Hi, we have a tyre plant asking for a crane that changes moulds in its curing presses, and I think others will follow: plan on 20 a year. It's a compact battery-powered pick-and-carry crane with a slewing telescopic boom. It drives down the press aisle, parks lengthwise and reaches into a press. Parked, with the boom ahead, it has to lift 12,500 kg at 900 mm beyond its front edge, 2,500 kg at 4,500 and 1,750 kg at 5,500. Slewed sideways I need 12,500 kg at 1,750 mm from the slewing axis and 3,700 kg at 3,450. It must also creep along with 12,500 kg hanging 600 mm ahead. Loads include whatever holds the mould; the moulds take four M24 bolts on a circle of 1,180 or 940 mm.

The hook should reach 7 m up, and the boom should slew through 210 degrees. Empty, it should do 100 m/min on level concrete. With the boom drawn in and pointing ahead, keep it within 4.5 m long, 2.3 m wide and 3 m high, and under 16 t. Stay with 78 V and 12 kW, like their other trucks, and with the press-on tyres they stock: 28 x 14 x 22 and 21 x 7 x 15 inch. I want three hours at full power between charges, and a recharge within 12 hours from a red 400 V, 32 A socket. It mustn't be able to drive off plugged in. If the power fails or a hose bursts, the load stays up.

We're a plate and welding shop with a machine shop behind it. The lathe takes nothing longer than 1 m, and at this volume there will be no casting patterns or press tools.

---

**What tips it**

I start with moments. Parked, 12.5 t at 900 mm acts 1.01 m ahead of a pair of jacks set 110 mm behind the front edge: 12.6 t·m. The load at 4,500 gives 11.5 t·m and the one at 5,500 gives 9.8. Creeping is worse. With the front axle 620 mm behind the edge, 12.5 t at 600 mm has a lever of 1.22 m, or 15.3 t·m. To keep that at three quarters of tipping, a machine of 13.9 t needs its centre of mass 1.46 m behind the front axle. So about 2.4 t of steel slabs goes to the tail, partly under the rear axle, and the battery lies behind the turret.

Sideways, jacks 932 mm from the centreline leave 12.5 × 0.818 = 10.2 t·m, against 13.9 × 0.932 = 13.0. That is 79% before the boom's own overhang, so the sideways chart has no slack. A limiter reads slew, jacks, boom length and angle, and cylinder pressure, and picks the chart.

**Getting the boom up**

A boom hinged at its heel is the simple answer. But this boom's heel lies 1.2 m behind the slewing axis, where a hinge would need a post of its own. The heel would also stay low. I hang the boom on two pairs of links instead, 1,310 and 1,400 long, that run back from the turret cheeks. The heel then rises 1.18 m as the boom tilts from -5.5 to 48 degrees. The main hook reaches 8.27 m; with a fixed heel it would be 7.09.

The links also move the lifting point almost straight up, from 2,025 to 4,281 mm above the floor, while it wanders by only about 155 mm fore and aft. An upright cylinder can follow that, hung between the cheeks and down through the slewing ring. It needs 2,258 mm of travel. A single stage would have to hang further than that below a pin only 1,840 above the floor, so it gets two stages of 1,130. The screws under its valve then clear the false floor over the chassis hoses by about 37 mm.

At full tilt, with the load 900 mm ahead, the hook rises about 2.7 times as fast as the cylinder. That takes 122.6 × 2.7 = 331 kN, and the boom adds some 30. The 160 mm second stage gives 20,106 mm² × 20 MPa = 402 kN; the 220 mm first stage gives 760.

**Reach, and a slender rod**

The boom has a base, two hydraulic sections and a last one drawn out by hand and pinned. The hydraulic strokes of 2,070 and 2,250 put the main hook 4.5 m ahead. A third hydraulic stage would serve only the lightest load, so the last metre is manual and has its own hook.

One two-stage cylinder beside the boom moves both sections. Its second rod is 60 mm thick and stands 2,480 free. As a pinned strut it bears π² × 210,000 × 636,000 / 2,480² = 214 kN, against 126 at the 250 bar relief. A 70 rod would be stiffer, but in the 80 bore it leaves 1,178 mm² to pull with, or 24 kN. I estimate 41 kN of drag from the pads. The 60 rod pulls 44.

The sections are pairs of bent channels, of S500MC in the first sliding one and S355 in the others, welded along their sides, on nylon pads that wrap the corners. The cylinder is located lengthwise only at its foot; its other mounts float, so that the pads carry the boom and the glands don't.

**Turret and running gear**

A bought four-point ring carries the turret. Ring friction and a floor one degree out of level ask for about 10 kN m at full load; the braked orbital drive gives 22. A rotary union would have to sit on the slewing axis, and the lift cylinder leaves it less than 60 mm of radius there. For 210 degrees a slack bundle of hoses behind the cylinder is enough.

All four wheels have hydraulic motors. Together they push with 2 × 2,930/0.356 + 2 × 1,400/0.267 = 27 kN, against some 8 kN of rolling resistance laden. The rear axle rocks 18 mm each way at its wheels, so the machine stands on three points on an uneven floor. It also carries the whole steering gear, which therefore doesn't notice the rocking.

**Twenty a year from plate**

The structure is mostly S355 plate, cut, bent and welded. Most fits in frame, turret and boom are machined after welding. The ring's two seats start at 35 mm so that 5 can be milled off flat, and the pin seats in cheeks and boom are finished in line. The linkage's pins are 42CrMo4. Glands, and the pistons of jacks and lift rod, are turned from ductile iron. Nothing made here needs a casting pattern, but the front housing's 22 louvres need a press tool: before release they must become plain cut slots, or that sheet be bought in. The lift and telescope rods are 1,235 and 2,697 long, too long for the lathe, so their lead-in cones are ground. Motors, pump, valves, ring, hooks, seals and all electrics but the stop board are bought.

The battery has 39 lead-acid cells of 725 Ah in two crates. Key switch, stop buttons and a contact in the charger hold in two relays; when these drop, the pump stops and oil pressure is dumped. Brakes then spring on. Holding valves sit on the lift and telescope cylinders, and steel pipe joins each jack to its valve.

**Building and servicing it**

The frame comes first, then jacks, rear axle, wheels and ballast, then battery and power unit. Ring and turret follow, and the lift cylinder is lowered through them. The boom is nested on a bench with its cylinder and then hoisted on. Mouth pads come out at the front; tail pads need the boom apart. The steering teeth are greased through a cover on each side, and the battery is watered under a lid held by two knobs.

**Check against the brief**

None of the changes marked "must", here or above, is in the model yet, and all of them hold up its release.

- Loads ahead and creeping: to be tested, with the mould fixture counted as load; the ballast is sized for the moments above. Creeping also hangs on the word of the tyre and wheel motor makers, below.
- Loads sideways: to be tested; I estimate 82% of tipping at the worst place. A 125% proof load there would just tip it (1.25 × 0.82 = 1.03), so all four jacks must move 60 mm outward, with wider beam and outriggers. That brings the worst place down to 0.82 × 932 / 992 = 77% or less, and the proof load there to 0.96 of tipping; with so little in hand, the weighed masses have to confirm it.
- Hook height: met, 8.27 m. Close in, the hook's bowl comes no lower than 1.59 m.
- Slew of 210 degrees: met, but only the controls limit it. A hard stop to protect the hoses is missed: steel stops on turret and frame must catch it just past each end. Their shape and strength are still to be worked out.
- Speed: to be tested. 45 rpm × π × 0.711 = 100 m/min, for which the wheel motors take 73 l/min on half their displacement. Two pump halves of 16 cm³ would give 74, which leaves next to nothing for leakage, so the second has 20 and both give 74 × 36 / 32 = 83. It unloads at 80 bar, where they take 83 × 80 / 600 = 11.1 kW before losses; driving empty needs some 62 bar.
- Size: met, 4.05 m long (4.45 with the mould fixture on the hook), 2.06 over the jack feet (2.18 once they move out) and 2.71 high with the boom level.
- Mass: 13.9 t budgeted; adding up the pieces gives nearer 14.3. To be weighed.
- 78 V and 12 kW: met, with 39 cells of 2 V and a pump motor rated at 12 kW.
- Three hours: 78 × 725 × 0.8 / 12,000 = 3.8 h; to be tested.
- Recharge: 580 Ah at 80 A is 7.3 h plus the final taper; to be tested.
- No driving while plugged in: missed on a dead socket. The charger's contact opens only while the plug has mains; a switch in a holder for the plug must close this gap, and allow driving only with the plug back in it.
- Load held if power or a hose fails: to be tested; the holding valves are there for it.
- Mould bolts: met, with 25 mm holes on both circles.
- Tyres: the stocked sizes fit. Creeping with a full load puts about 12.2 t on each front one, more than fork-lift tables allow. The tyre maker has to agree to that load before release, at walking pace, and so does the maker of the wheel motors, whose bearings carry it; the limiter always holds laden travel to that pace.

With 12.5 t at full tilt the first sliding section sees 122.6 kN × 1.66 m / 775,000 mm³ = 263 MPa, which would leave only 1.35 to yield in S355. So its channels are S500MC, for 1.9, with a welding procedure to suit; it still takes their bends, whose inside radius is only twice the wall. One weak spot remains: the second telescope stage has only 3 kN in hand when it draws in a load, until the relief pressure helps. The first has 6, out of 92. Both figures rest on my estimate of the pads' drag, which has to be measured under the chart's loads before release; if 200 bar can't draw them in, the cylinder needs larger bores.

design.py (build123d, millimetres) builds the pieces and their assembly, and ends with product, the parts list, where each made piece names the folder of its shop programs. Its other words: bodies: what moves as one, the first standing still; joins: how the copies of a body hold; joints: a tree, each at 0 in the pose drawn; stops: copies that meet at the end of a range; loops: pins that close a linkage; couples: gears, screws, belts and cables; rolls: how it runs on the floor; cables: drawn only; order: each copy with the way it comes from, and how far; show: about six seconds of the product at work; along: threaded on before the wire is fixed; yearly: how many are made in a year; spec: the ratings, loads, sizes and flows of such a product; drives: what moves each axis; tools: tool points with their payload. Part 1 of 6:

FILE: design.py
"""The origin lies on the floor under the slewing axis. The vehicle faces -y; the boom is slewed to +x.
Plates are drawn in the plane that they stand in, from z = 0 to their thickness; round pieces about z."""

import math
from functools import cache

from build123d import *


# ---------------------------------------------------------------- sizes: threads and fits
PITCH = {3: 0.5, 6: 1, 8: 1.25, 10: 1.5, 12: 1.75, 16: 2, 20: 2.5, 24: 3, 42: 4.5}
CLEAR = {3: 3.4, 6: 6.6, 8: 9, 10: 11, 12: 13.5, 16: 17.5, 20: 22, 24: 26}
HEXAGON = {6: (10, 4), 8: (13, 5.3), 10: (16, 6.4), 12: (18, 7.5), 16: (24, 10), 20: (30, 12.5), 24: (36, 15)}
SOCKET = {6: (10, 5), 8: (13, 6), 10: (16, 8), 12: (18, 10), 16: (24, 14), 20: (30, 17)}
press, running, play = 0.07, 0.1, 0.2  # on the diameter: bush in its seat, pin in its bush; end play
bush_flange = 4.5

# ---------------------------------------------------------------- sizes: chassis
front, length, beam_half, body_half = -1450, 3615, 1025, 925
rear = front + length
beam_depth, beam_low, beam_top, beam_wall, beam_plate, beam_corner = 220, 340, 540, 12, 20, 68
beam_back = front + beam_depth
box_set, box_wall, box_high, cap_high, cap_round = 9, 8, 230, 45, 40
box_corners, box_eye, cap_vents = (17, 64), (850, 152, 80), [(520, 150), (780, 150)]
rail_in, rail_t, belly_z, belly_t = 435, 40, 160, 60
rail_out, floor_z = rail_in + rail_t, belly_z + belly_t
front_tie, knee_t = (-1030, -630), 30  # under the wheel motors and the side jacks
guard_z, guard_t, guard_bend, guard_slope, guard_out, arch = 805, 10, -770, 35, 915, 375
guard_pad, guard_screws = (478, 812, -1226, -890), [(x, y) for x in (500, 790) for y in (-1204, -912)]
ramp_top, ramp_z, ramp_t, tread_t = -965, 750, 10, 3
ramp_slope = math.degrees(math.atan2(ramp_z - beam_top, ramp_top - beam_back))
tread_xs, tread_front, tread_up = (-390, 0, 390), 50, 295
tower_front, tower_rear, tower_z, tower_t = -480, 470, 1140, 30
tower_top = tower_z + tower_t
ring_plate, faced, race_pilot = 35, 5, 0.5  # the plates under and over the slewing ring; what is milled off their seats after welding; the play of the step that centres each race
drum_r, drum_t, flange_z, flange_t, flange_r, ring_bore, drum_lug = 450, 20, 1320, ring_plate - faced, 500, 380, 110
seat_clamps = (9, 485, 400)  # four holes in each, to screw it down for milling: size, and their radius under and over the ring
hose_window, hose_way, hose_z = (245, 311), (300, 130), 335  # y and z of the way through each rail, its size, and the highest layer of hoses
hose_guard = (365, 4, 300)  # a false floor between the hoses and the lift cylinder's foot: underside, thickness, and the hole for the turret's bundle
bulkhead_y, bulkhead_t, deck_z, deck_t, tail_corner = 1465, 40, 860, 10, 150
tail_y, deck_top = bulkhead_y + bulkhead_t, deck_z + deck_t
axle_z, axle_t, axle_waist, axle_end, axle_stop = 600, 80, (200, 105), 145, 10  # the steer axle rocks on a pin along the vehicle, until it meets a weight rail this far under it
axle_pin, axle_seat, axle_pin_z, axle_lug = 70, 80, 560, (170, 62, 50)  # the lug: half its width, the radius of its eye, its thickness
axle_flange, axle_shim_t = axle_seat + 20, 5  # shims of 1 to 10 before and behind the axle take up what plates and welds stray, and leave 0.5 a side; 5 is drawn
pin_plate, pin_plate_screws = (160, 60, 12), (18, 62)
axle_top = axle_z + axle_t
side_front, side_t, side_low, side_window, rib_ys = -400, 10, 280, (500, 590, 500, 800), (-360, 60, 1080)
weight_y, weight_t, weight_tongue, weight_gap = 1975, 100, 345, 5  # counterweight
weight_z, upper_weight_t, upper_tongue_y, axle_well = 620, 130, 1905, (865, 1945, 260)  # the plate that it hangs from is cut out for the axle: half width, rear edge, half its tongue
weight_rail_in, weight_low = weight_tongue + weight_gap, weight_z - upper_weight_t - 3 * weight_t
weight_bolts = [(x, y) for x, y in ((750, 2070), (200, 1935)) for x in (-x, x)]
deck_bolts, post_y = [(x, 2115) for x in (-600, 600)], 2080
post_bolts = [(x, post_y) for x in (-105, 105)]
step_x, step_t, step_screw_x = 800, 20, 540
# 39 cells 5 PzS 725, each 198 x 101 (IEC 60254-2), in two crates of 4 x 5 places; the rear one lifts out, and the front one slides back and follows it
cell, crate_cells, crate_size, crate_ys, tower_back = (198, 101), (4, 5), (830, 521, 780), (675, 1200), 408

# ---------------------------------------------------------------- sizes: wheels and steering
front_axle, wheelbase = -830, 2500
rear_axle = front_axle + wheelbase
hanger_y = 2 * rear_axle - tail_y
front_tyre, rear_tyre = (711, 559, 356), (533, 381, 178)
front_rim_t, rear_rim_t, front_disc_t, rear_disc_t, band_t = 19.5, 15.5, 25, 20, 10
front_z, rear_z = front_tyre[0] / 2, rear_tyre[0] / 2
# wheel motors: body, its length, flange, its thickness, bolt circle, thread; hub face, hub flange, stud circle, thread, nose
front_motor = dict(body=280, back=230, flange=370, flange_t=25, circle=325, bolt=20, face=247, hub=290, studs=250, stud=20, nose=190)
rear_motor = dict(body=170, back=115, flange=240, flange_t=20, circle=208, bolt=12, face=110, hub=180, studs=145, stud=16, nose=100)
motor_bolts, wheel_bolts = 8, 8
kingpin_x, kingpin_d, kingpin_foot, kingpin_collar, kingpin_shoulder, kingpin_fillet, gear_seat, gear_hub = 710, 110, 120, 132, 124, 2, 75, (110, 20)
knuckle_in, knuckle_t, knuckle_half, knuckle_z, crown_t, crown_half, crown_r = 100, 60, 130, 542, 50, 150, 105
taper_bearing, roller_cone = (kingpin_d, 170, 38), (147, 132)  # 32022 X
housing_d, housing_z, housing_top = 220, axle_z, 715
housing_seat = taper_bearing[1] - 0.04  # P7
steer_module, gear_teeth, sector_teeth, gear_z, gear_t, backlash = 6, 24, 60, 720, 70, 0.5
sector_x = kingpin_x - steer_module * (gear_teeth + sector_teeth) / 2
sector_half, sector_screws, sector_pin, sector_seat, bar_pin, bar_seat = 41, [(90, -30), (90, 30)], 60, 70, 40, 50
arm_length, arm_lean, bar_t, bar_end = 200, 30, 30, 42
arm_t, journal_high, pin_press = bar_t, bar_t + bush_flange + 2 * play, 0.05
arm_tip = (arm_length * math.sin(math.radians(arm_lean)), arm_length * math.cos(math.radians(arm_lean)))
bar_half, bar_y, bar_z = sector_x - arm_tip[0], rear_axle + arm_tip[1], gear_z + play + bush_flange
steer_foot, steer_eye, steer_stroke, steer_cylinder = (-270, 1660), (230, 1750), 75, (82, 70, 30)
key_size = (20, 12, 80)  # DIN 6885 A
skirt_window, skirt_cover, skirt_screws = (280, 110), (340, 150, 3), (310, 110)  # a hand reaches the steering gear here, to grease its teeth

# ---------------------------------------------------------------- sizes: cylinders (barrel outside, bore, rod)
jack, jack_x, jack_y, side_jack_y = (140, 110, 80), 932, -1340, 1250
jack_mouth_z, jack_mouth_d, jack_up, jack_down, foot = 258, 150, 185, 110, (200, 35)
jack_valve_x, jack_valve, jack_hose_x, valve_set = 715, (115, 80, 60), 812, 22
jack_flange, jack_seat, jack_screw, jack_port_z, cap_port_x = (186, 10), 141, (84, 135), 316, -10  # the screws' radius and angle
outrigger_half = beam_half - jack_x
lift_1, lift_2 = (250, 220, 200), (200, 160, 90)  # double-acting, in two stages, hidden between the cheeks
tele_1, tele_2, tele_mouth_d, rod_stop = (146, 130, 105), (105, 80, 60), 158, (75, 62)  # the second rod is as thick as its pull allows, against buckling
# a first stage is three tubes, one inside the other: stop tube, stage and liner (outside, bore)
lift_tubes, tele_tubes = ((212, lift_2[0] + 1), (lift_2[0], 184), (180, lift_2[1])), ((118, tele_2[0] + 1), (tele_2[0], 94), (92, tele_2[1]))
stage_steps, spigot, stage_port, liner_socket, weld_gap = (12, 22, 22), 3, 35, 10, 0.4
rod_groove, wiper_set, seal_set, squeeze = (7.5, 12.5), 3, 8, 0.125  # depth and width, ISO 5597; from a gland's face and from its thread's end; a lip's share of its groove's depth
o_ring_cord, o_ring_groove, o_ring_set = 3, (2.4, 4), 10
gland_nose, relief, pilot_over, thread_over, lead_in = 18, 6, 4, 10, 6  # a mouth's pilot and its M x 2 thread are so much wider than the bore
plug_t, plug_spigot, weld_land, piston_nose, stage_nose, land_rim, rod_recess, rod_cone = 25, 15, 2, 4, 26, 6, 14, (3, 4)
long_rod_cone = (3, 5)  # on the lift and telescope rods: off the diameter, and length; a lead-in to ISO 3601-2
jack_mouth, lift_mouth, stage_mouth, tele_mouth = (32, 92), (62, 190), (45, 85), (45, 75)  # length of the thread, and whole length
jack_piston_long, tele_piston_long, lift_piston_long = 98, 62, 86
port_size, port_pitch, port_deep, spot_face, union_long, pipe_d, pipe_in = 16, 1.5, 12, (26, 2), 32, 12, 15  # ports M16 x 1.5, ISO 9974-1; unions 12 L, ISO 8434-1
jack_piston_z = jack_mouth_z + jack_mouth[0] + gland_nose + jack_down
jack_head_z = jack_piston_z + jack_piston_long + jack_up
jack_barrel_z, jack_top = jack_mouth_z + jack_mouth[1], jack_head_z + plug_spigot + plug_t


def piston_groove(bore):
    """For a compact seal with two guide rings, ISO 6547: depth and width of its groove, the same of each ring's recess, and the piston's clearance."""
    return (7.5, 20, 2, 5, 1.5) if bore < 125 else (10, 25, 2.5, 6.3, 2) if bore < 200 else (15, 36, 4, 12.5, 3)


def wiper_groove(rod):
    """Depth and width, ISO 6195 A."""
    return (4, 5) if rod < 100 else (7.5, 9.5)


def piston_land(bore):
    _, wide, _, guide, _ = piston_groove(bore)
    return math.ceil(wide + 2 * guide) + 2 * land_rim


def tube_seats(bore, start):
    """Where stop tube, stage and liner begin on a stage piston whose land begins at start."""
    return [start + piston_land(bore) + sum(stage_steps[:k + 1]) for k in range(3)]


# ---------------------------------------------------------------- sizes: turret and linkage
ring_z, ring_high, ring_r, race_r, ring_bolts = flange_z + flange_t, 100, 520, 460, 36
inner_bolt_r, outer_bolt_r, race_thread = 420, 495, (50, 95)  # the outer race is tapped only this deep, so that its bolts stretch over 4 diameters
outer_places, cheek_land = 40, 30  # the outer race is drilled to a pitch of 9 degrees, less the four places that lie nearer than this to a cheek
key_holes = (25, -20)  # through base and lids: as the turret slews, a key reaches every screw of the inner race
slew_module, ring_teeth, pinion_teeth = 10, 76, 17
pinion_x, drive_circle, drive_spigot = -slew_module * (ring_teeth - pinion_teeth) / 2, 236, 200
turret_z, turret_t, turret_r = ring_z + 10 + ring_high, ring_plate - faced, 530
turret_top = turret_z + turret_t
box_screws, valve_box = [(-400, -175), (-310, -285)], (-470, -280, -300, -160, 182)
link_in, link_t, link_r, link_eye = 330, 40, 85, (115, 160)  # the eye at the turret: its radius, and where it runs out; behind the cheeks
link_mid, shim_t, side_play = link_in + link_t / 2, 3, 0.5  # shims of 1 to 6 take up what plates and welds stray; 3 is drawn
# Each link turns on a spherical plain bearing GE 90 ES (ISO 12240-1), which follows the cheek's twist: 343 kN at most, of the 490 that it is rated for
# The lift cylinder's yoke hangs on two more, with 172 kN on each at most: the pins tilt by 0.5 degrees in them, of the 5 that they allow
turret_pin, ball_seat, ball_wide, ball_race_wide, ball_d = 90, 130, 60, 50, 115
eye_sleeve, eye_shoulder, ball_washer, ball_screws = (170, 28), (120, 4), (108, 8), (28, 4)
washer_sink = 4  # so much of the washer on an upper pin lies in the bearing's bore
ball_in, cheek_in = link_mid - ball_wide / 2, link_mid + ball_wide / 2 + shim_t
cheek_t, cheek_head, cheek_foot = 40, 128, (-270, 280)
skirt_high, skirt_t, lid_t, rear_skirt, rib_t, skirt_hole = 110, 10, 8, (522, 56), 20, (14, 33, 25)  # a skirt: radius, half angle. Its hole: size, angle, height
turret_rib, front_skirt = (470, math.degrees(math.atan2(cheek_in, -cheek_foot[0]))), (470, math.degrees(math.asin(cheek_in / 470)))  # each ends on the cheeks
pin_b, pin_c = (360, 2455), (185, 1840)  # upper and lower turret pins: x, z
upper_length, lower_length, pin_a = 1310, 1400, (275, 268)  # pin A from the heel pin D, along and across the boom
boom_pin, boom_seat, lift_pin, eye_seat, hook_pin, pin_relief = 90, 100, 70, 80, 60, 3
boom_flange, boom_bush_long = 120, 70
side_gap = bush_flange + shim_t + side_play
cap_d, cap_t, cap_boss, cap_screws = 160, 20, (55, 30), (64, 12, 15)
pin_head, pin_boss, cross_tube, clamp_places = (95, 20), (50, 10), (985, 114, 8), (536, 923, 1330)
tilt, tilt_range, slew_now, slew_range = -3.2, (-5.5, 48), 90, 210
yoke_ball = ball_in - side_play - shim_t - ball_wide / 2
yoke_eye, yoke_pilot = (190, 26, 38, 56), (20, 40)  # an eye's outside, and its mouth, floor and back from the bearing's middle; its pilot's length and bore
yoke_r, yoke_half, yoke_t, yoke_bore, yoke_seat, yoke_arm = 155, yoke_ball - yoke_eye[3], 130, 80, yoke_pilot[0] + 2, 70
lift_lug, eye_r, eye_t, lug_t, saddle = (1383, 250), 60, 90, 30, (420, 280, 30)  # behind the cheeks

# ---------------------------------------------------------------- sizes: boom (along it from the heel pin, and across)
# width, height, wall, bend radius, middle, mouth when closed, length
sections = [dict(w=280, h=380, t=10, r=20, mid=532, mouth=2385, long=2885), dict(w=240, h=320, t=8, r=16, mid=524, mouth=2660, long=3000),
            dict(w=204, h=280, t=8, r=16, mid=524, mouth=2860, long=3180), dict(w=168, h=240, t=8, r=16, mid=524, mouth=2860, long=1700)]
strokes, out_now = (2070, 2250, 1000), 1700  # the two hydraulic strokes are shared so that each stage draws its section in at the same pressure
tail_reach = (0, 80, 80, 0)  # the upper channel runs on by so much, to set the pads wider apart
tail_slant, tail_t, tail_top, outer_tail_y, boss_d = 129, 25, 440, link_in - 35, 145
doubler, tail_band = (92, 5), (10, 110, 60, 6)  # round both bosses: radius, thickness. Over the tail: set back, length, depth, thickness
tail_tube, fork_plate = ((125, 145), 168, 10), (-370, -60, tail_top, 592)  # between the tail plates, and behind the telescope cylinder
boss_long = link_in - side_gap - sections[0]["w"] / 2
pad_long, pad_wing, pad_set, pad_screws, side_pad, side_pad_z = 140, 14, 85, (-40, 40), (110, 40), 36
# The pads are oil-filled cast nylon, and are milled to the measured boxes with this play. Their corners fit both sections; only their flanks stand back, where side pads and pucks guide
pad_clear, side_clear, cradle_clear, pad_screw_long, thick_screw_long, insert = 1, 0.5, 1.5, 16, 30, (9, 8)
# Steel keepers before and behind each pad take its drag: screwed in at a mouth, so that the pad comes out at the front, and welded on at a tail
keeper_t, mouth_keeper, tail_keeper, keeper_spans, keeper_play, keeper_screws = 8, 25, 10, (150, 115), 0.5, (-55, 0, 55)
mouth_set = mouth_keeper + keeper_play + pad_long / 2
mouth_keepers = (-mouth_keeper / 2, mouth_keeper / 2 - 2 * mouth_set)
pucks = [[(-90, 90), (-90, -107)], [(-130, 78), (-130, -78)], [(-125, 78), (-125, -78)]]
puck_size, puck_disc, lock, lock_d, lock_slot = (40, 17.8), (34, 4), (-50, -65), 24, 34  # the extension's holes are upright slots, so that it lies on its pads and not on the pin
collars, collar_t, strap_t, base_lug_top = (135, 190, 165), 20, 12, -60
lugs = [(-26, -264, 95), (-43, -219, 80), (-26, -247, 82), (155, -208, 65)]  # from each mouth and middle; radius
head_t, head_gap, washer = 20, 45, (100, 12)
cyl_y, cyl_w, cyl_foot, cyl_eye, eye_reach, clevis_pin, flat_eye_t, fork_t = -235, 517, -255, 2775, 55, 35, 30, 15
barrel_u, barrel_long, bracket_t, bracket_half, bracket_circle, bracket_slot = cyl_foot + eye_reach + plug_t, 2580, 40, 123, 160, tele_2[2] + 4
tele_seat_u, stage_seat_u, tele_piston_u = barrel_u + barrel_long + tele_mouth[1], 2545, barrel_u + plug_spigot
stop_u, stage_u, liner_u = tube_seats(tele_1[1], tele_piston_u + stage_nose)
ear_bolt, pipe_rise, pipe_end, pipe_clips = (55, 128), 111, 2340, (325, 1180, 2085)
# The telescope cylinder is located lengthwise at its foot alone, and its ear slides on a sleeve. Stage and rod float by so much, as the sections settle on their pads
cyl_float, sleeve, sleeve_flange, ear_gap = 6, 22, (48, 8), 12
ear_out, ear_rim, ear_lobe, lug_corner = 2, 12, 30, 40  # outward the ear floats only so far, as the barrel passes the near upper turret pin. The base lug's corner is cut back for it
sleeve_long, float_hole = bracket_t + side_play, sleeve + 2 * cyl_float
valve_pad, clip_t, valve_u, valve_screws, tail_clamp, clamp_tab, clamp_ways = (50, 25, 93), 25, -90, (-20, 36), (-75, 415), 34, (22, 44)  # the pad: width, height, its face from the axis
reel_at, reel_ears = (-485, 50), (-130, 130)  # on the far side
switch_at, switch_size, switch_screws, switch_flag, anchor_at, wire_y = (-33, -7), (60, 30, 20), (-18, 12), 150, (-145, -7), 185  # tells the limiter that the extension is in; on the far side
fixture_r, fixture_t, fixture_drum, fixture_lid, fixture_turn, fixture_boss, arm_hole = 650, 80, (205, 125), 25, 24, 210, (18, 410)
main_hook, small_hook = (280, 80, 40, 30), (195, 50, 18, 18)  # bow below the pin, its radius, the radius of its section, and that of the shank in the cross head
ring_wire, ring_bow, ring_drop, latch_t, latch_lug = 16, 59, 200, 2.5, 12
ring_base, ring_body = (100, 16), (80, 70)  # the load ring's seat and its swivel: across and high
ring_stud, lid_hole, boss_spigot = (42, 63), fixture_boss / 2, 40  # the ring's thread and its length; the boss's spigot goes through the lid

# ---------------------------------------------------------------- sizes: covers and driving position
case_half, case_deep, case_z, case_t, case_r, case_lip = 470, 315, 770, 2, 3, 70
case_high = tower_top - case_t - case_z
case_screws = [(x, z) for x in (-420, 420) for z in (820, 970, 1120)]
louvre, louvre_x, louvre_z, louvre_pitch, louvres = (100, 20, 8), 263, 828, 27, 11
handle_x, handle_z, handle_span = 370, 1122, 130
lid_lug_t, knob_x, lid_knob_ys, lid_holes = 10, 445, (-745, -555), [(60, -770), (400, -770)]
buttons, gland_at, lamp_at = [(-600, 875), (-600, 821)], (-700, 840), (452, -455)
lamp_lead, earth_at, cable_clamp, clamp_screw = (390, -410), (360, 850), (-489, 1320), (-26, 0)
hood_y, hood_out, hood_z, hood_slope, hood_t, knob_at = (450, 1130), 895, 1140, 14, 3, (785, 1055)
hood_in = rail_out + 2
hood_ridge = hood_z + (hood_out - hood_in) * math.tan(math.radians(hood_slope))
cover_z, cover_screws = 1240, [(x, tail_y + 22) for x in (-380, 0, 260)]
cover_front, cover_drop, cover_knob_y, cover_handle_x = tower_rear + 35, 30, 1000, 330  # the lid comes off by two knobs, for watering and for the plug
desk_x, desk_y, desk_z, desk_t = (-440, 100), (1560, 1850), 1230, 3
desk_screws = [(x, y) for x in (desk_x[0] - 20, desk_x[1] + 20) for y in (1600, 1810)]
sticks, display_at, stop_at, key_at, selector_at = [(-370, 1760), (-250, 1760)], (-280, 1630), (-110, 1770), (-30, 1770), (-110, 1630)
seat_at, column_at, steering_rim, pedals = (-700, 1830), (-700, 1220), 130, [(-735, 1290), (-590, 1290)]
seat_screws, column_screws, pedal_screws, column_high, plug_at = (340, 260), (110, 70), (0, 110), 380, (700, -838)
well_x, well_y, well_t, deck_notch, column_lean = -855, 1420, 8, (-535, 1290), 15  # the footwell lies on the left outrigger, 480 under the cushion
tank_at, tank_size, tank_t, tank_r, tank_plate = (545, 1825), (760, 460, 456), 4, 56, 8  # 150 litres
tank_screws = [(x, y) for x in (-280, 250) for y in (-250, 250)]
tank_filters, filter_screws, tank_filler = [(-152, -110), (-152, 40)], (0, 96), (-145, 165)
tank_boss, boss_thread, boss_x, boss_zs = (48, 14), 33, 120, (30, 200, 400)  # at the back: drain plug, and sight glasses for the lowest and the highest level
baffle, tank_hatch, hatch_size, hatch_screws = (60, -35, 300), (215, 40), (190, 250, 8), (112, 6)  # the baffle's end, place and height
handrail, handrail_at = (380, 223, 30, 75), (850, 1630)  # span, height, tube, bend radius
roof_half, roof_y, roof_z, roof_tube, roof_r, roof_t, roof_box, post_d, post_bore = 765, (1585, 2140), 2180, 50, 110, 3, (120, 4), 100, 88
board_at, board_size, board_t, board_holes = (-30, 1700), (140, 100), 1.6, [(x, y) for x in (-64, 64) for y in (-44, 44)] + [(0, -29), (0, 44)]
terminals, terminal_y = {"J1": -50, "J2": -33, "J3": -11, "J4": 6, "J5": 18, "J6": 33, "J7": 48}, -42  # supply, front stop, desk stop, key, contactor, limiter, dump valve
interlock_at, loom = (-64, -8), (7, 6, 6, 6, 8, 8, 10, 6)  # the terminal for the charger's contact; the cables in the clamp beside the battery
# bought units that are screwed to a plate: middle, size of the body, screw pattern
units = {"Charger": ((228, 1000), (290, 210, 200), (312, 160)), "Motor controller": ((-285, 1005), (180, 210, 90), (202, 160)),
         "Main contactor": ((-105, 1075), (60, 70, 85), (82, 0)), "Fuse block": ((-85, 950), (100, 40, 45), (122, 0)),
         "Converter": ((5, 1050), (50, 130, 50), (72, 0)), "Valve bank": ((-730, 800), (200, 480, 170), (222, 400)),
         "Load limiter": ((-290, 1700), (150, 190, 70), (172, 140)), "Pump motor": ((715, 750), (200, 340, 280), (222, 280))}


# ---------------------------------------------------------------- the linkage, worked out
def turn2(point, degrees):
    c, s = math.cos(math.radians(degrees)), math.sin(math.radians(degrees))
    return point[0] * c - point[1] * s, point[0] * s + point[1] * c


def plus(a, b, times=1):
    return tuple(p + times * q for p, q in zip(a, b))


def bearing(a, b):
    return math.degrees(math.atan2(b[1] - a[1], b[0] - a[0]))


def heel(angle):
    """Where both links put the heel pin D when the boom stands at that angle."""
    other = plus(pin_b, turn2(pin_a, angle), -1)
    apart = math.dist(pin_c, other)
    opening = math.degrees(math.acos((lower_length ** 2 + apart ** 2 - upper_length ** 2) / (2 * lower_length * apart)))
    return plus(pin_c, turn2((lower_length, 0), bearing(pin_c, other) + opening))


def on_boom(point, angle=tilt):
    return plus(heel(angle), turn2(point, angle))


def lift_length(angle):
    return math.dist(pin_c, on_boom(lift_lug, angle))


lift_closed = math.floor(lift_length(tilt_range[0]))
lift_stroke = math.ceil((lift_length(tilt_range[1]) - lift_closed) / 2)
lift_out = (lift_length(tilt) - lift_closed) / 2
lift_valve, lift_valve_screws, lift_mouth_d, lift_seat_z, stage_seat_z, lift_port_z = (130, 90, 60), (100, 60), 270, 72, 88, -88
lift_ram_z = stage_seat_z - stage_mouth[0] - gland_nose - lift_stroke - lift_piston_long
lift_floor = lift_ram_z - spigot - tube_seats(lift_1[1], 0)[2]
lift_stop_z, lift_stage_z, lift_liner_z = tube_seats(lift_1[1], lift_floor)
lift_rod_z = lift_ram_z + lift_piston_long - rod_recess


# ---------------------------------------------------------------- sketches, holes and places
LOW, HIGH = (Align.CENTER, Align.CENTER, Align.MIN), (Align.CENTER, Align.CENTER, Align.MAX)


def outline(*corners):
    """A face through corners (x, y), or (x, y, radius) where one is rounded."""
    area = sum(a[0] * b[1] - b[0] * a[1] for a, b in zip(corners, corners[1:] + corners[:1]))
    face = Face(Wire.make_polygon([c[:2] for c in (corners if area > 0 else corners[::-1])]))
    for x, y, radius in (c for c in corners if len(c) == 3 and c[2]):
        face = face.fillet_2d(radius, [face.vertices().sort_by_distance((x, y, 0))[0]])
    return face


def span(x0, x1, y0, y1, radius=0):
    return outline((x0, y0, radius), (x1, y0, radius), (x1, y1, radius), (x0, y1, radius))


def belt(*discs):
    """The face inside a belt that runs anticlockwise round discs (x, y, radius) and sharp corners (x, y)."""
    discs, runs, edges = [(*d, 0)[:3] for d in discs], [], []
    for a, b in zip(discs, discs[1:] + discs[:1]):
        way = bearing(a, b) + math.degrees(math.asin((a[2] - b[2]) / math.dist(a[:2], b[:2])))
        runs.append([plus(d[:2], turn2((0, -d[2]), way)) for d in (a, b)] + [way])
    for disc, before, after in zip(discs, runs[-1:] + runs, runs):
        if disc[2]:
            edges.append(Edge.make_tangent_arc(before[1], turn2((1, 0), before[2]), after[0]))
        edges.append(Edge.make_line(after[0], after[1]))
    return Face(Wire(edges))


def folded(thickness, radius, *corners):
    """The section of a folded sheet that lies to the left of a line of corners; a corner may give its own inside radius."""
    ways = [bearing(a, b) for a, b in zip(corners, corners[1:])]
    near, far = [], []
    for corner, before, after in zip(corners, ways[:1] + ways, ways + ways[-1:]):
        bend, inside = (after - before + 180) % 360 - 180, (*corner, radius)[2]
        radii = (0, 0) if not bend else (inside + thickness, inside) if bend > 0 else (inside, inside + thickness)
        near.append((*corner[:2], radii[0]))
        far.append((*plus(corner[:2], turn2((0, thickness / math.cos(math.radians(bend / 2))), before + bend / 2)), radii[1]))
    return outline(*near, *far[::-1])


def turned(*corners):
    """Half the section of a round piece, from corners (diameter, z)."""
    return Plane.XZ * outline(*[(c[0] / 2, *c[1:]) for c in corners])


def toothed(module, teeth, outside, slack):
    """A spur gear's outline as the hob leaves it, with a tooth gap on +x."""
    pitch, alpha, tip_round = module * teeth / 2, math.radians(20), 0.2 * module
    half, drop = math.pi * module / 4 + slack / 2, 1.25 * module - tip_round
    corner = half - drop * math.tan(alpha) - tip_round / math.cos(alpha)
    flank = []
    for lean in (0, 35, 55, 65, 70):  # the root, cut by the hob's rounded tip
        s, c = math.sin(math.radians(lean)), math.cos(math.radians(lean))
        flank.append(turn2((pitch - drop - tip_round * c, drop * s / c + tip_round * s), math.degrees((corner - drop * s / c) / pitch)))
    start, involute = math.hypot(*flank[-1]), lambda a: math.tan(a) - a
    for k in range(1, 7):
        radius = start + (outside - start) * k / 6
        flank.append(turn2((radius, 0), math.degrees(half / pitch + involute(math.acos(pitch * math.cos(alpha) / radius)) - involute(alpha))))
    edges = []
    for k in range(teeth):
        upper, lower = ([turn2((x, side * y), 360 * k / teeth) for x, y in flank] for side in (1, -1))
        beyond = turn2((flank[-1][0], -flank[-1][1]), 360 * (k + 1) / teeth)
        edges += [Edge.make_three_point_arc(*lower[i:i + 7:3][::-1]) if i else Edge.make_three_point_arc(*lower[4::-2]) for i in (4, 0)]
        edges += [Edge.make_line(lower[0], upper[0]), Edge.make_three_point_arc(*upper[:5:2]), Edge.make_three_point_arc(*upper[4::3]), Edge.make_line(upper[-1], beyond)]
    return Face(Wire(edges))


def circle_of(radius, count, start=0, centre=(0, 0)):
    return [plus(centre, turn2((radius, 0), start + 360 * k / count)) for k in range(count)]


def both(spots):
    return [(side * x, y) for x, y in spots for side in (-1, 1)]


def grid(centre, pattern):
    return sorted({plus(centre, (i * pattern[0] / 2, j * pattern[1] / 2)) for i in (-1, 1) for j in (-1, 1)})


def unit_screws(*names):
    return [spot for name in names for spot in grid(units[name][0], units[name][2])]


def aim(at, way):
    """The place of a screw or a hole: on the face at that point, with z out of it."""
    return Plane(at, z_dir=way).location


def along(x):
    """Stands a plate up along the vehicle: its sketch is (y, z), and it grows from x toward +x."""
    return Plane.YZ.offset(x).location


def across(y):
    """Stands a plate up across the vehicle: its sketch is (x, z), and it grows from y toward -y."""
    return Plane.XZ.offset(-y).location


def holes(diameter, places, depth=None):
    with Locations(*places):
        Hole(diameter / 2) if depth is None else Cylinder(diameter / 2, depth, align=HIGH, mode=Mode.SUBTRACT)


def tapped(size, depth, places, drilled=None):
    """Blind threads, with the tap drill's hole beyond them."""
    holes(size, places, depth)
    holes(round(size - PITCH[size], 1), places, drilled or depth + 2.5 * PITCH[size])


def oil_port(face, through):
    """A union's thread, and the oil way beyond it."""
    holes(port_size, [face], port_deep + 1)
    holes(port_size - port_pitch, [face], through)


def sunk(size, places, under=0):
    """Holes for ISO 10642 screws whose heads lie that far under the face."""
    rim = 1.13 * size + under
    holes(CLEAR[size], places)
    with Locations(*places):
        Cone(CLEAR[size] / 2, rim, rim - CLEAR[size] / 2, align=HIGH, mode=Mode.SUBTRACT)


def block(x0, x1, y0, y1, z0, z1, radius=0, mode=Mode.ADD):
    extrude(Pos(0, 0, z0) * span(x0, x1, y0, y1, radius), z1 - z0, mode=mode)


def rounds(diameter, z0, z1, at=Pos(), mode=Mode.ADD):
    with Locations(at * Pos(0, 0, z0)):
        Cylinder(diameter / 2, z1 - z0, align=LOW, mode=mode)


def windows(places, width, height):
    for x, y in places:
        block(x - width / 2, x + width / 2, y - height / 2, y + height / 2, -10, 201, min(width, height) / 3, Mode.SUBTRACT)


def thread(male, size, pitch, start, end):
    return {"male": male, "d": size, "pitch": pitch, "from": list(start), "to": list(end)}


def z_thread(male, size, pitch, z0, z1, at=(0, 0)):
    return thread(male, size, pitch, (*at, z0), (*at, z1))


# ================================================================ front beam
def make_beam_face():
    with BuildPart() as face:
        extrude(folded(beam_wall, beam_corner, (-beam_half, beam_depth), (-beam_half, 0), (beam_half, 0), (beam_half, beam_depth)), beam_top - beam_low)
    return face.part


jack_screws = [turn2((jack_screw[0], 0), side * jack_screw[1]) for side in (-1, 1)]


def beam_flange(screws, size):
    half, back, corner = beam_half - beam_wall, beam_depth - beam_plate, beam_corner + 2
    with BuildPart() as plate:
        extrude(outline((-half, back), (-half, beam_wall, corner), (half, beam_wall, corner), (half, back)), beam_plate)
        holes(jack_seat, both([(jack_x, jack_y - front)]))
        holes(50, both([(jack_hose_x, jack_y - front)]))  # hose way
        holes(size, screws)
    return plate.part


def make_beam_bottom():
    return beam_flange(both(grid((jack_valve_x, jack_y - front - valve_set), (80, 0)) + [plus((jack_x, jack_y - front), at) for at in jack_screws]), 10)


def make_beam_top():
    return beam_flange([(x, tread_front) for x in tread_xs], 6)


def make_beam_back():
    with BuildPart() as plate:
        extrude(span(beam_wall - beam_half, beam_half - beam_wall, 0, beam_top - beam_low), beam_plate)
    return plate.part


def box_side(side):
    outer, (small, large) = beam_half - box_set, box_corners
    section = folded(box_wall, small, (rail_in, beam_depth), (rail_in, box_set), (outer, box_set, large), (outer, beam_depth))
    with BuildPart() as wall:
        extrude(section, box_high)
        holes(box_eye[2], [aim((box_eye[0], box_set, box_eye[1]), (0, -1, 0))], box_wall)
        if side < 0:
            mirror(about=Plane.YZ, mode=Mode.REPLACE)
    return wall.part


def make_right_box_wall():
    return box_side(1)


def make_left_box_wall():
    return box_side(-1)


def box_cap(side, rounded=True):
    outer, (small, large) = beam_half - box_set, (r + box_wall for r in box_corners)
    with BuildPart() as cap:
        extrude(outline((rail_in, beam_depth), (rail_in, box_set), (outer, box_set, large), (outer, beam_depth)), cap_high)
        if rounded:
            fillet([e for e in cap.edges().group_by(Axis.Z)[-1] if e.center().X > rail_in + 1 and e.center().Y < beam_depth - 1], cap_round)
        extrude(span(rail_in, rail_in + small, box_set, box_set + small) - Pos(rail_in + small, box_set + small) * Face(Wire.make_circle(small)), cap_high, mode=Mode.SUBTRACT)
        holes(100, [(jack_x + cap_port_x, jack_y - front)])
        holes(CLEAR[6], cap_vents)  # vents, which also hold it for milling
        if side < 0:
            mirror(about=Plane.YZ, mode=Mode.REPLACE)
    return cap.part


def make_right_box_cap():
    return box_cap(1)


def make_left_box_cap():
    return box_cap(-1)


# ================================================================ frame
@cache
def make_rail():
    step = guard_bend - 30
    with BuildPart() as rail:
        extrude(outline((beam_back, beam_low), (beam_back + 190, belly_z), (tail_y, belly_z), (tail_y, deck_z), (tower_rear, deck_z, 30), (tower_rear, tower_z),
                        (tower_front, tower_z), (tower_front, ramp_z), (step, ramp_z), (step, guard_z), (beam_back, guard_z)), rail_t)
        holes(front_motor["body"] + 2, [(front_axle, front_z)])
        holes(front_motor["bolt"], circle_of(front_motor["circle"] / 2, motor_bolts, 22.5, (front_axle, front_z)))
        windows([hose_window], *hose_way)
        tapped(12, 22, [aim((y, deck_z, rail_t / 2), (0, 1, 0)) for y in crate_ys])
    return rail.part


def make_belly():
    with BuildPart() as plate:
        extrude(span(-rail_in, rail_in, tower_front, tail_y), belly_t)
        holes(120, [(0, 0)])  # drain
    return plate.part


def make_front_tie():
    with BuildPart() as plate:
        extrude(span(-rail_in, rail_in, *front_tie), beam_plate)
    return plate.part


def make_tower_front():
    with BuildPart() as wall:
        extrude(span(-rail_in, rail_in, floor_z, tower_z), tower_t)
        windows(both([(300, 530)]), 180, 260)  # a hand reaches the lift cylinder's valve here
        windows([(-300, hose_window[1] - 6)], 180, 110)  # hose and cable ways
        windows([(0, 835)], 640, 90)
        holes(8, [earth_at] + case_screws + unit_screws("Charger", "Motor controller", "Main contactor", "Fuse block", "Converter"))
    return wall.part


def make_tower_rear():
    with BuildPart() as wall:
        extrude(span(-rail_in, rail_in, floor_z, tower_z), tower_t)
        windows(both([(290, 1050)]), 200, 100)  # cable ways
    return wall.part


def make_hose_guard():
    with BuildPart() as plate:
        extrude(span(-rail_in, rail_in, tower_front + tower_t, tower_back - tower_t, 20), hose_guard[1])
        holes(hose_guard[2], [(0, 0)])
    return plate.part


def make_tower_top():
    with BuildPart() as plate:
        extrude(span(-rail_out, rail_out, tower_front, tower_rear), tower_t)
        holes(2 * ring_bore + 40, [(0, 0)])
        holes(10, [lamp_at])
        holes(18, [lamp_lead])
    return plate.part


def shell(radius, thickness, height, half_angle=180):
    with BuildPart() as wall:
        revolve(Rot(0, 0, -half_angle) * turned((2 * (radius - thickness), 0), (2 * radius, 0), (2 * radius, height), (2 * (radius - thickness), height)), Axis.Z, 2 * half_angle)
    return wall.part


def make_drum():
    return shell(drum_r, drum_t, flange_z - tower_top)


def make_drum_lug():
    with BuildPart() as lug:
        extrude(outline((0, 0), (0, -110), (12, -110), (42, -30), (42, 0)), drum_lug)
    return lug.part


def make_ring_seat():
    with BuildPart() as flange:
        rounds(2 * flange_r, 0, ring_plate)
        rounds(2 * race_r - 1 + race_pilot, flange_t, ring_plate, mode=Mode.SUBTRACT)
        holes(2 * ring_bore, [(0, 0)])
        holes(16, circle_of(inner_bolt_r, ring_bolts))
        holes(seat_clamps[0], circle_of(seat_clamps[1], 4, 45))
    return flange.part


def make_bulkhead():
    with BuildPart() as wall:
        extrude(span(-rail_in, rail_in, floor_z, deck_z), bulkhead_t)
        holes(axle_pin, [(0, axle_pin_z)])
    return wall.part


def tail_outline(half, start, *nose):
    return outline((-half, start), *nose, (half, start), (half, rear, tail_corner), (-half, rear, tail_corner))


@cache
def make_weight_rail():
    """Carries the tail under the steer axle, and is its stop."""
    end, stop = weight_y - weight_gap, axle_z - axle_stop
    with BuildPart() as rail:
        extrude(outline((tail_y, weight_low), (end, weight_low), (end, weight_z), (hanger_y, weight_z), (hanger_y, stop, 10), (tail_y, stop)), rail_t)
    return rail.part


def make_axle_hanger():
    with BuildPart() as plate:
        extrude(span(-weight_rail_in, weight_rail_in, weight_z - upper_weight_t + weight_gap, weight_z), bulkhead_t)
        holes(axle_pin, [(0, axle_pin_z)])
        holes(12, both([(pin_plate_screws[1], axle_pin_z)]))
    return plate.part


def make_weight_plate():
    half, back, tongue = axle_well
    well = [(half, tail_y), (half, back, 60), (tongue, back, 30), (tongue, hanger_y)]
    with BuildPart() as plate:
        extrude(tail_outline(body_half, tail_y, *[(-x, *rest) for x, *rest in well], *well[::-1]), axle_top - weight_z)
        holes(20, weight_bolts + deck_bolts + post_bolts)
    return plate.part


def weight_slab(nose, thickness):
    tongue = [(weight_tongue, weight_y, weight_gap), (weight_tongue, nose)]
    with BuildPart() as slab:
        extrude(tail_outline(body_half, weight_y, *[(-x, *rest) for x, *rest in tongue], *tongue[::-1]), thickness)
        holes(CLEAR[20], weight_bolts)
    return slab.part


@cache
def make_counterweight():
    return weight_slab(tail_y + weight_gap, weight_t)


def make_upper_weight():
    return weight_slab(upper_tongue_y, upper_weight_t)


def make_top_weight():
    with BuildPart() as slab:
        extrude(tail_outline(body_half, weight_y), deck_z - axle_top)
        holes(CLEAR[20], deck_bolts + post_bolts)
        holes(CLEAR[12], [plus(tank_at, (x, y)) + (deck_z - axle_top,) for x, y in tank_screws if tank_at[1] + y > weight_y], 12)  # room for the screws' tips
    return slab.part


skirt_middle = (rear_axle + 30, (axle_top + deck_z) / 2)


@cache
def make_rear_skirt():
    with BuildPart() as plate:
        extrude(span(tail_y, weight_y - 3, axle_top, deck_z), step_t)
        windows([skirt_middle], *skirt_window)
        holes(8, grid(skirt_middle, skirt_screws))
    return plate.part


@cache
def make_skirt_cover():
    wide, high, thick = skirt_cover
    with BuildPart() as plate:
        extrude(span(-wide / 2, wide / 2, -high / 2, high / 2, 10), thick)
        holes(CLEAR[8], grid((0, 0), skirt_screws))
    return plate.part


@cache
def make_step_plate():
    with BuildPart() as plate:
        extrude(span(0, step_x - rail_out, beam_top, deck_z), step_t)
        tapped(10, 18, [aim((step_screw_x - rail_out, deck_z, step_t / 2), (0, 1, 0))])
    return plate.part


step_y = side_jack_y - outrigger_half
step_screws = both([(step_screw_x, step_y + step_t / 2)])

def make_rear_deck():
    with BuildPart() as deck:
        extrude(tail_outline(body_half, step_y - deck_t, (-rail_out, step_y - deck_t), (-rail_out, tail_y), (rail_out, tail_y), (rail_out, step_y - deck_t)), deck_t)
        holes(CLEAR[20], deck_bolts + post_bolts)
        holes(CLEAR[10], step_screws)
        holes(10, grid(seat_at, seat_screws) + grid(column_at, column_screws) + [plus(tank_at, spot) for spot in tank_screws])
        holes(8, [plus(cable_clamp, clamp_screw)] + cover_screws + desk_screws + unit_screws("Load limiter"))
        holes(3, [plus(board_at, spot) for spot in board_holes])
        block(-body_half - 40, *deck_notch, tail_y, 0, deck_t, 30, Mode.SUBTRACT)
        windows([(-170, desk_y[0] + 40)], 60, 50)  # cable way
    return deck.part


well_floor, well_back = beam_top + well_t, ((well_y, beam_top), (tail_y - 2, deck_z - 2))


def make_footwell():
    slope = bearing(*well_back)
    with BuildPart() as well:
        extrude(Plane.YZ.offset(well_x) * folded(well_t, 12, (step_y + step_t, beam_top), *well_back), -rail_out - well_x)
        holes(8, [(x, y, well_floor) for at in pedals for x, y in grid(at, pedal_screws)], well_t)
        holes(50, [(-jack_hose_x, side_jack_y, well_floor)], well_t)  # for the jack's pipe, and the steering's hoses
        holes(60, [aim((-525, *plus(well_back[0], turn2((270, well_t), slope))), (0, *turn2((0, 1), slope)))], well_t)
    return well.part


def guard_profile():
    """The top of a mudguard seen from the side, from its rear end."""
    end = beam_top + guard_t
    return (guard_bend + (guard_z - end) / math.tan(math.radians(guard_slope)), end), (guard_bend, guard_z), (beam_back, guard_z)


def mudguard(side):
    with BuildPart() as guard:
        extrude(Plane.YZ.offset(rail_out) * folded(guard_t, 25, *guard_profile()), guard_out - rail_out)
        holes(6, [(x, y, guard_z) for x, y in guard_screws], guard_t)
        if side < 0:
            mirror(about=Plane.YZ, mode=Mode.REPLACE)
    return guard.part


def make_right_mudguard():
    return mudguard(1)


def make_left_mudguard():
    return mudguard(-1)


@cache
def make_guard_skirt():
    under, bend = guard_z - guard_t, guard_bend - guard_t * math.tan(math.radians(guard_slope / 2))
    with BuildPart() as skirt:
        extrude(outline((beam_back, beam_top + 5), (bend + (under - beam_top - 5) / math.tan(math.radians(guard_slope)), beam_top + 5), (bend, under, 27), (beam_back, under)), guard_t)
        holes(2 * arch, [(front_axle, front_z)])
    return skirt.part


@cache
def make_guard_pad():
    with BuildPart() as plate:
        extrude(span(*guard_pad, 4), tread_t)
        holes(CLEAR[6], guard_screws)
    return plate.part


def on_ramp(x, up, above=0):
    y, z = plus((beam_back, beam_top), turn2((up, above), ramp_slope))
    return aim((x, y, z), (0, *turn2((0, 1), ramp_slope)))


def make_ramp():
    with BuildPart() as ramp:
        extrude(Plane.YZ.offset(-rail_in) * folded(ramp_t, 25, (tower_front, ramp_z), (ramp_top, ramp_z), (beam_back, beam_top)), 2 * rail_in)
        holes(6, [on_ramp(x, tread_up) for x in tread_xs], ramp_t)
    return ramp.part


def make_ramp_pad():
    end = plus((beam_back, beam_top), turn2((tread_up + 28, 0), ramp_slope))
    with BuildPart() as plate:
        extrude(Plane.YZ.offset(10 - rail_in) * folded(tread_t, 5, (front + 15, beam_top), (beam_back, beam_top), end), 2 * (rail_in - 10))
        holes(CLEAR[6], [aim((x, front + tread_front, beam_top + tread_t), (0, 0, 1)) for x in tread_xs] + [on_ramp(x, tread_up, tread_t) for x in tread_xs], tread_t)
    return plate.part


def side_deck(side, unit):
    with BuildPart() as deck:
        extrude(Plane.XZ.offset(-step_y) * folded(side_t, 18, (side * body_half, side_low), (side * body_half, beam_top), (side * rail_out, beam_top)) if side > 0 else
                Plane.XZ.offset(-step_y) * folded(side_t, 18, (-rail_out, beam_top), (-body_half, beam_top), (-body_half, side_low)), step_y - side_front)
        holes(10, [(x, y, beam_top) for x, y in unit_screws(unit)], side_t)
        block(side * side_window[0], side * side_window[1], *side_window[2:], beam_top - side_t, beam_top, 30, Mode.SUBTRACT)  # hose way
    return deck.part


def make_right_side_deck():
    return side_deck(1, "Pump motor")


def make_left_side_deck():
    return side_deck(-1, "Valve bank")


@cache
def make_deck_rib():
    reach, top = body_half - side_t - rail_out, beam_top - side_t
    with BuildPart() as rib:
        extrude(outline((0, side_low - 60), (reach, side_low + 20), (reach, top - 25), (reach - 25, top), (0, top)), beam_wall)
        windows([(90, 320)], 140, 90)  # hose way
    return rib.part


@cache
def make_outrigger_plate():
    with BuildPart() as plate:
        extrude(belt((rail_out, -outrigger_half), (jack_x, 0, outrigger_half), (rail_out, outrigger_half)), beam_plate)
        holes(jack_seat, [(jack_x, 0)])
        holes(50, [(jack_hose_x, 0)])
        holes(10, grid((jack_valve_x, 0), (80, 0)) + [plus((jack_x, 0), at) for at in jack_screws])
    return plate.part


@cache
def make_outrigger_web():
    with BuildPart() as web:
        extrude(span(0, jack_x - rail_out + 25, 0, beam_top - beam_low - 2 * beam_plate), beam_wall)
    return web.part


@cache
def make_outrigger_knee():
    high, reach = beam_low - belly_z, jack_x - rail_out - 80
    with BuildPart() as knee:
        extrude(outline((0, 0), (20, 0), (reach, high - 20), (reach, high), (0, high)), knee_t)
        block(40, 105, high - 35, high + 15, 0, knee_t, 12, Mode.SUBTRACT)  # hose way
    return knee.part


# ================================================================ cylinders
def groove_out(diameter, depth, wide, middle):
    floor, low, high = diameter - 2 * depth, middle - wide / 2, middle + wide / 2
    revolve(turned((floor, low), (diameter + 2, low), (diameter + 2, high), (floor, high)), Axis.Z, mode=Mode.SUBTRACT)


def land_outline(bore, start):
    """A piston's widest part; only its guide rings touch the bore."""
    outside, end = bore - piston_groove(bore)[4], start + piston_land(bore)
    return (outside - 3, start), (outside, start + 1.5), (outside, end - 1.5), (outside - 3, end)


def seal_grooves(bore, start):
    deep, wide, recess, guide, _ = piston_groove(bore)
    groove_out(bore, recess, wide + 2 * guide, start + piston_land(bore) / 2)
    groove_out(bore, deep, wide, start + piston_land(bore) / 2)


def tube(outside, bore, long, ports=()):
    """A length of tube; ports are (diameter, z, angle), and are deburred inside."""
    with BuildPart() as barrel:
        rounds(outside, 0, long)
        holes(bore, [(0, 0)])
        for size, z, angle in ports:
            holes(size, [aim((*turn2((outside / 2, 0), angle), z), (*turn2((1, 0), angle), 0))], outside / 2)
    return barrel.part


def gland(cylinder, long, *head, spanner=0):
    """Guides a rod, and is screwed into the mouth, whose pilot alone centres and seals it. Its seat is at z = 0, its nose points up; head: its outside from the outer face to the seat."""
    _, bore, rod = cylinder
    size, pilot, end, face = bore + thread_over, bore + pilot_over, long + gland_nose, head[0][1]
    with BuildPart() as part:
        revolve(turned((rod + play + 2, face), *head, (size - 3, 0), (size - 3, relief), (size, relief), (size, long - relief), (pilot - running, long - 3), (pilot - running, end - 2), (pilot - 2, end),
                       (rod + play + 3, end), (rod + play, end - 3), (rod + play, face + 1)), Axis.Z)
        for (deep, wide), z in ((wiper_groove(rod), face + wiper_set), (rod_groove, long - seal_set - rod_groove[1])):
            rounds(rod + 2 * deep, z, z + wide, mode=Mode.SUBTRACT)
        groove_out(pilot, *o_ring_groove, long + o_ring_set)
        if spanner:
            holes(9, [aim((0, y, face), (0, 0, -1)) for y in (-spanner, spanner)], 8)  # for a pin spanner
    return part.part


def mouth(bore, long, high, *outside, liner=0):
    """The ring that is butt welded to a barrel's end, on a mandrel in the honed bore. Thread and pilot are cut in one chucking, and cones lead the seals in.
    A stage's mouth has a socket for the liner: that joint has the same oil on both sides, and lies behind the gland's O-ring."""
    size, pilot, throat = bore + thread_over, bore + pilot_over, high - liner_socket * bool(liner)
    socket = [(liner + play, high), (liner + play, throat)] * bool(liner)
    with BuildPart() as ring:
        revolve(turned((size, 0), *outside, *socket, (bore, throat), (bore, throat - 4), (pilot, throat - 4 - lead_in), (pilot, long + 4), (pilot + 3, long),
                       (size + 1, long), (size + 1, long - relief), (size, long - relief)), Axis.Z)
    return ring.part


def weld_bevel(outside, tube_bore, end):
    """The end of a ring that a tube is butt welded to."""
    root = tube_bore + 2 * weld_land
    return (outside, end - round(0.35 * (outside - root))), (root, end)


def barrel_mouth(cylinder, outside, long, high):
    return mouth(cylinder[1], long, high, (outside - 3, 0), (outside, 1.5), *weld_bevel(outside, cylinder[1], high))


def stage_end_ring(tubes):
    """Its seam is ground and plated with the stage; the cone outside leads it through the barrel's rod seal."""
    _, (outside, inside), (liner, bore) = tubes
    return mouth(bore, *stage_mouth, (outside - 3, 0), (outside, 4), *weld_bevel(outside, inside, stage_mouth[1]), liner=liner)


def plug(cylinder):
    """Closes a barrel. Its rim is bevelled at 45 degrees through the tube's wall, and its spigot backs the root."""
    outside, bore, _ = cylinder
    root, end = bore + 2 * weld_land, plug_t + plug_spigot
    with BuildPart() as cap:
        revolve(turned((0, 0), (outside - 6, 0), (outside, 3), (outside, plug_t - (outside - root) / 2), (root, plug_t), (bore - weld_gap, plug_t), (bore - weld_gap, end - 2), (bore - 4, end), (0, end)), Axis.Z)
    return cap.part


pistons = {"Jack": (jack, jack_piston_long, 20), "Lift": (lift_2, lift_piston_long, 24), "Telescope": (tele_2, tele_piston_long, 20)}  # length and screw
head_room = {20: (32, 21), 24: (56, 17)}


def piston(cylinder, long, screw, collar=0):
    """Bolted to the end of a solid rod, which stands in the collar at its top, in an O-ring. Its tail keeps the seal off port and seam."""
    (_, bore, rod), (deep, wide), (room, sunk_by) = cylinder, o_ring_groove, head_room[screw]
    land, collar = land_outline(bore, piston_nose)[:3 if collar else 4], collar or bore - 10  # the land's chamfer runs straight into a wide collar
    with BuildPart() as part:
        revolve(turned((room, 0), (bore - 16, 0), (bore - 16, piston_nose), *land, (collar, piston_nose + piston_land(bore)), (collar, long),
                       (rod + running, long), (rod + running, long - rod_recess), (CLEAR[screw], long - rod_recess), (CLEAR[screw], sunk_by), (room, sunk_by)), Axis.Z)
        seal_grooves(bore, piston_nose)
        rounds(rod + 2 * deep, long - (o_ring_set + wide) / 2, long - (o_ring_set - wide) / 2, mode=Mode.SUBTRACT)
    return part.part


def stage_piston(bore, tubes, oil_way, nose=0):
    """Liner, stage and stop tube are welded on in that order, each in a bevel of its own on its own step, and each seam is dressed flush."""
    steps, z = [], nose + piston_land(bore)
    for (outside, inside), pilot, seat in zip(tubes, (tubes[1][0], tubes[1][1] - play, tubes[2][1] - play), tube_seats(bore, nose)):
        steps += [(outside, z)] * (outside != tubes[1][0]) + [*weld_bevel(outside, inside, seat), (pilot, seat), (pilot, seat + spigot)]
        z = seat + spigot
    with BuildPart() as part:
        revolve(turned((oil_way, 0), *[(bore - 20, 0), (bore - 20, nose)] * bool(nose), *land_outline(bore, nose), *steps, (oil_way, z)), Axis.Z)
        seal_grooves(bore, nose)
    return part.part


def stage_tubes(tubes, seats, stop_end, seat):
    """Stop tube, stage and liner as (outside, bore, length, ports). The oil that draws the second stage in runs forward between stage and liner."""
    end, port = seat - stage_mouth[1], seats[1] + stage_port
    return [(*sizes, last - first, [(size, at - first, 90)]) for sizes, first, last, size, at in zip(tubes, seats, (stop_end, end, end + liner_socket - 0.5), (14, 11, 11), (port, port, end - 9))]


def rod(diameter, long, screw, outer_thread=0, cone=long_rod_cone):
    """A cone at the piston's end leads it through wiper, rod seal and O-ring."""
    with BuildPart() as bar:
        revolve(turned((0, 0), (diameter - cone[0], 0), (diameter, cone[1]), (diameter, long), (0, long)), Axis.Z)
        tapped(screw, 45, [aim((0, 0, 0), (0, 0, -1))])
        if outer_thread:
            tapped(outer_thread, 36, [(0, 0, long)])
    return bar.part


def side_port(outside, z):
    """The floor of a spot face on the -x side of a mouth."""
    return aim((spot_face[1] - outside / 2, 0, z), (-1, 0, 0))


def spot_faced_port(outside, z):
    rounds(spot_face[0], 0, spot_face[1] + 1, side_port(outside, z), Mode.SUBTRACT)
    oil_port(side_port(outside, z), outside / 2)


jack_barrel_long, jack_rod_long = jack_head_z + plug_spigot - jack_barrel_z, jack_piston_z + rod_recess - foot[1] + 5


@cache
def make_jack_barrel():
    return tube(*jack[:2], jack_barrel_long)


@cache
def make_jack_mouth():
    """A jack goes into the frame from below as a finished cylinder, and bears on it with this flange. Its lower port lies in the open, under the flange."""
    (wide, thick), seat = jack_flange, beam_low - jack_mouth_z
    with BuildPart() as ring:
        add(mouth(jack[1], *jack_mouth, (jack_mouth_d - 3, 0), (jack_mouth_d, 1.5), (jack_mouth_d, seat - thick), (wide, seat - thick), (wide, seat), (jack[0], seat), *weld_bevel(*jack[:2], jack_mouth[1])))
        holes(CLEAR[10], [(x, y, seat) for x, y in jack_screws], thick)
        spot_faced_port(jack_mouth_d, jack_port_z - jack_mouth_z)
    return ring.part


@cache
def make_jack_cap():
    with BuildPart() as cap:
        add(plug(jack))
        oil_port(aim((cap_port_x, 0, 0), (0, 0, -1)), plug_t + plug_spigot)
    return cap.part


@cache
def make_jack_gland():
    return gland(jack, jack_mouth[0], (jack_mouth_d - 6, -15), (jack_mouth_d, -12), (jack_mouth_d, 0), spanner=62)


@cache
def make_jack_piston():
    return piston(*pistons["Jack"])


@cache
def make_jack_rod():
    return rod(jack[2], jack_rod_long, 20, 20, rod_cone)


@cache
def make_jack_foot():
    across_foot, high = foot
    with BuildPart() as part:
        revolve(turned((32, 0), (across_foot - 6, 0), (across_foot, 3), (across_foot, high - 10), (across_foot - 16, high - 3), (jack[2] + 30, high), (jack[2] + play, high), (jack[2] + play, high - 5),
                       (CLEAR[20], high - 5), (CLEAR[20], 21), (32, 21)), Axis.Z)
    return part.part


def make_lift_barrel():
    return tube(*lift_1[:2], lift_seat_z - lift_mouth[1] - lift_floor + plug_spigot)


def make_lift_mouth():
    with BuildPart() as ring:
        add(barrel_mouth(lift_1, lift_mouth_d, *lift_mouth))
        spot_faced_port(lift_mouth_d, lift_seat_z - lift_port_z)  # for the oil that lowers the boom
        gauge_port = Rot(0, 0, 90) * side_port(lift_mouth_d, lift_seat_z - lift_port_z)  # for the transducer on the rod side
        rounds(spot_face[0], 0, spot_face[1] + 1, gauge_port, Mode.SUBTRACT)
        tapped(12, 12, [gauge_port], lift_mouth_d / 2)
    return ring.part


def make_lift_base():
    with BuildPart() as base:
        add(plug(lift_1))
        holes(19, [(0, 0)])  # oil way from the holding valve
        tapped(10, 18, [aim((x, y, 0), (0, 0, -1)) for x, y in grid((0, 0), lift_valve_screws)])
    return base.part


def make_lift_yoke():
    with BuildPart() as yoke:
        rounds(2 * yoke_r, 0, yoke_t)
        block(-yoke_arm, yoke_arm, -yoke_half, yoke_half, 0, yoke_t)
        fillet(yoke.edges().filter_by(Axis.Z).filter_by(lambda e: 100 < abs(e.center().Y) < yoke_r), 40)
        holes(lift_mouth_d + weld_gap, [(0, 0)])
        for side in (-1, 1):
            seat = aim((0, side * yoke_half, yoke_t / 2), (0, side, 0))
            holes(yoke_bore, [seat], yoke_seat)
            with Locations(seat * Pos(0, 0, -yoke_seat)):
                Cone(0, yoke_bore / 2, 0.3 * yoke_bore, align=HIGH, mode=Mode.SUBTRACT)
    return yoke.part
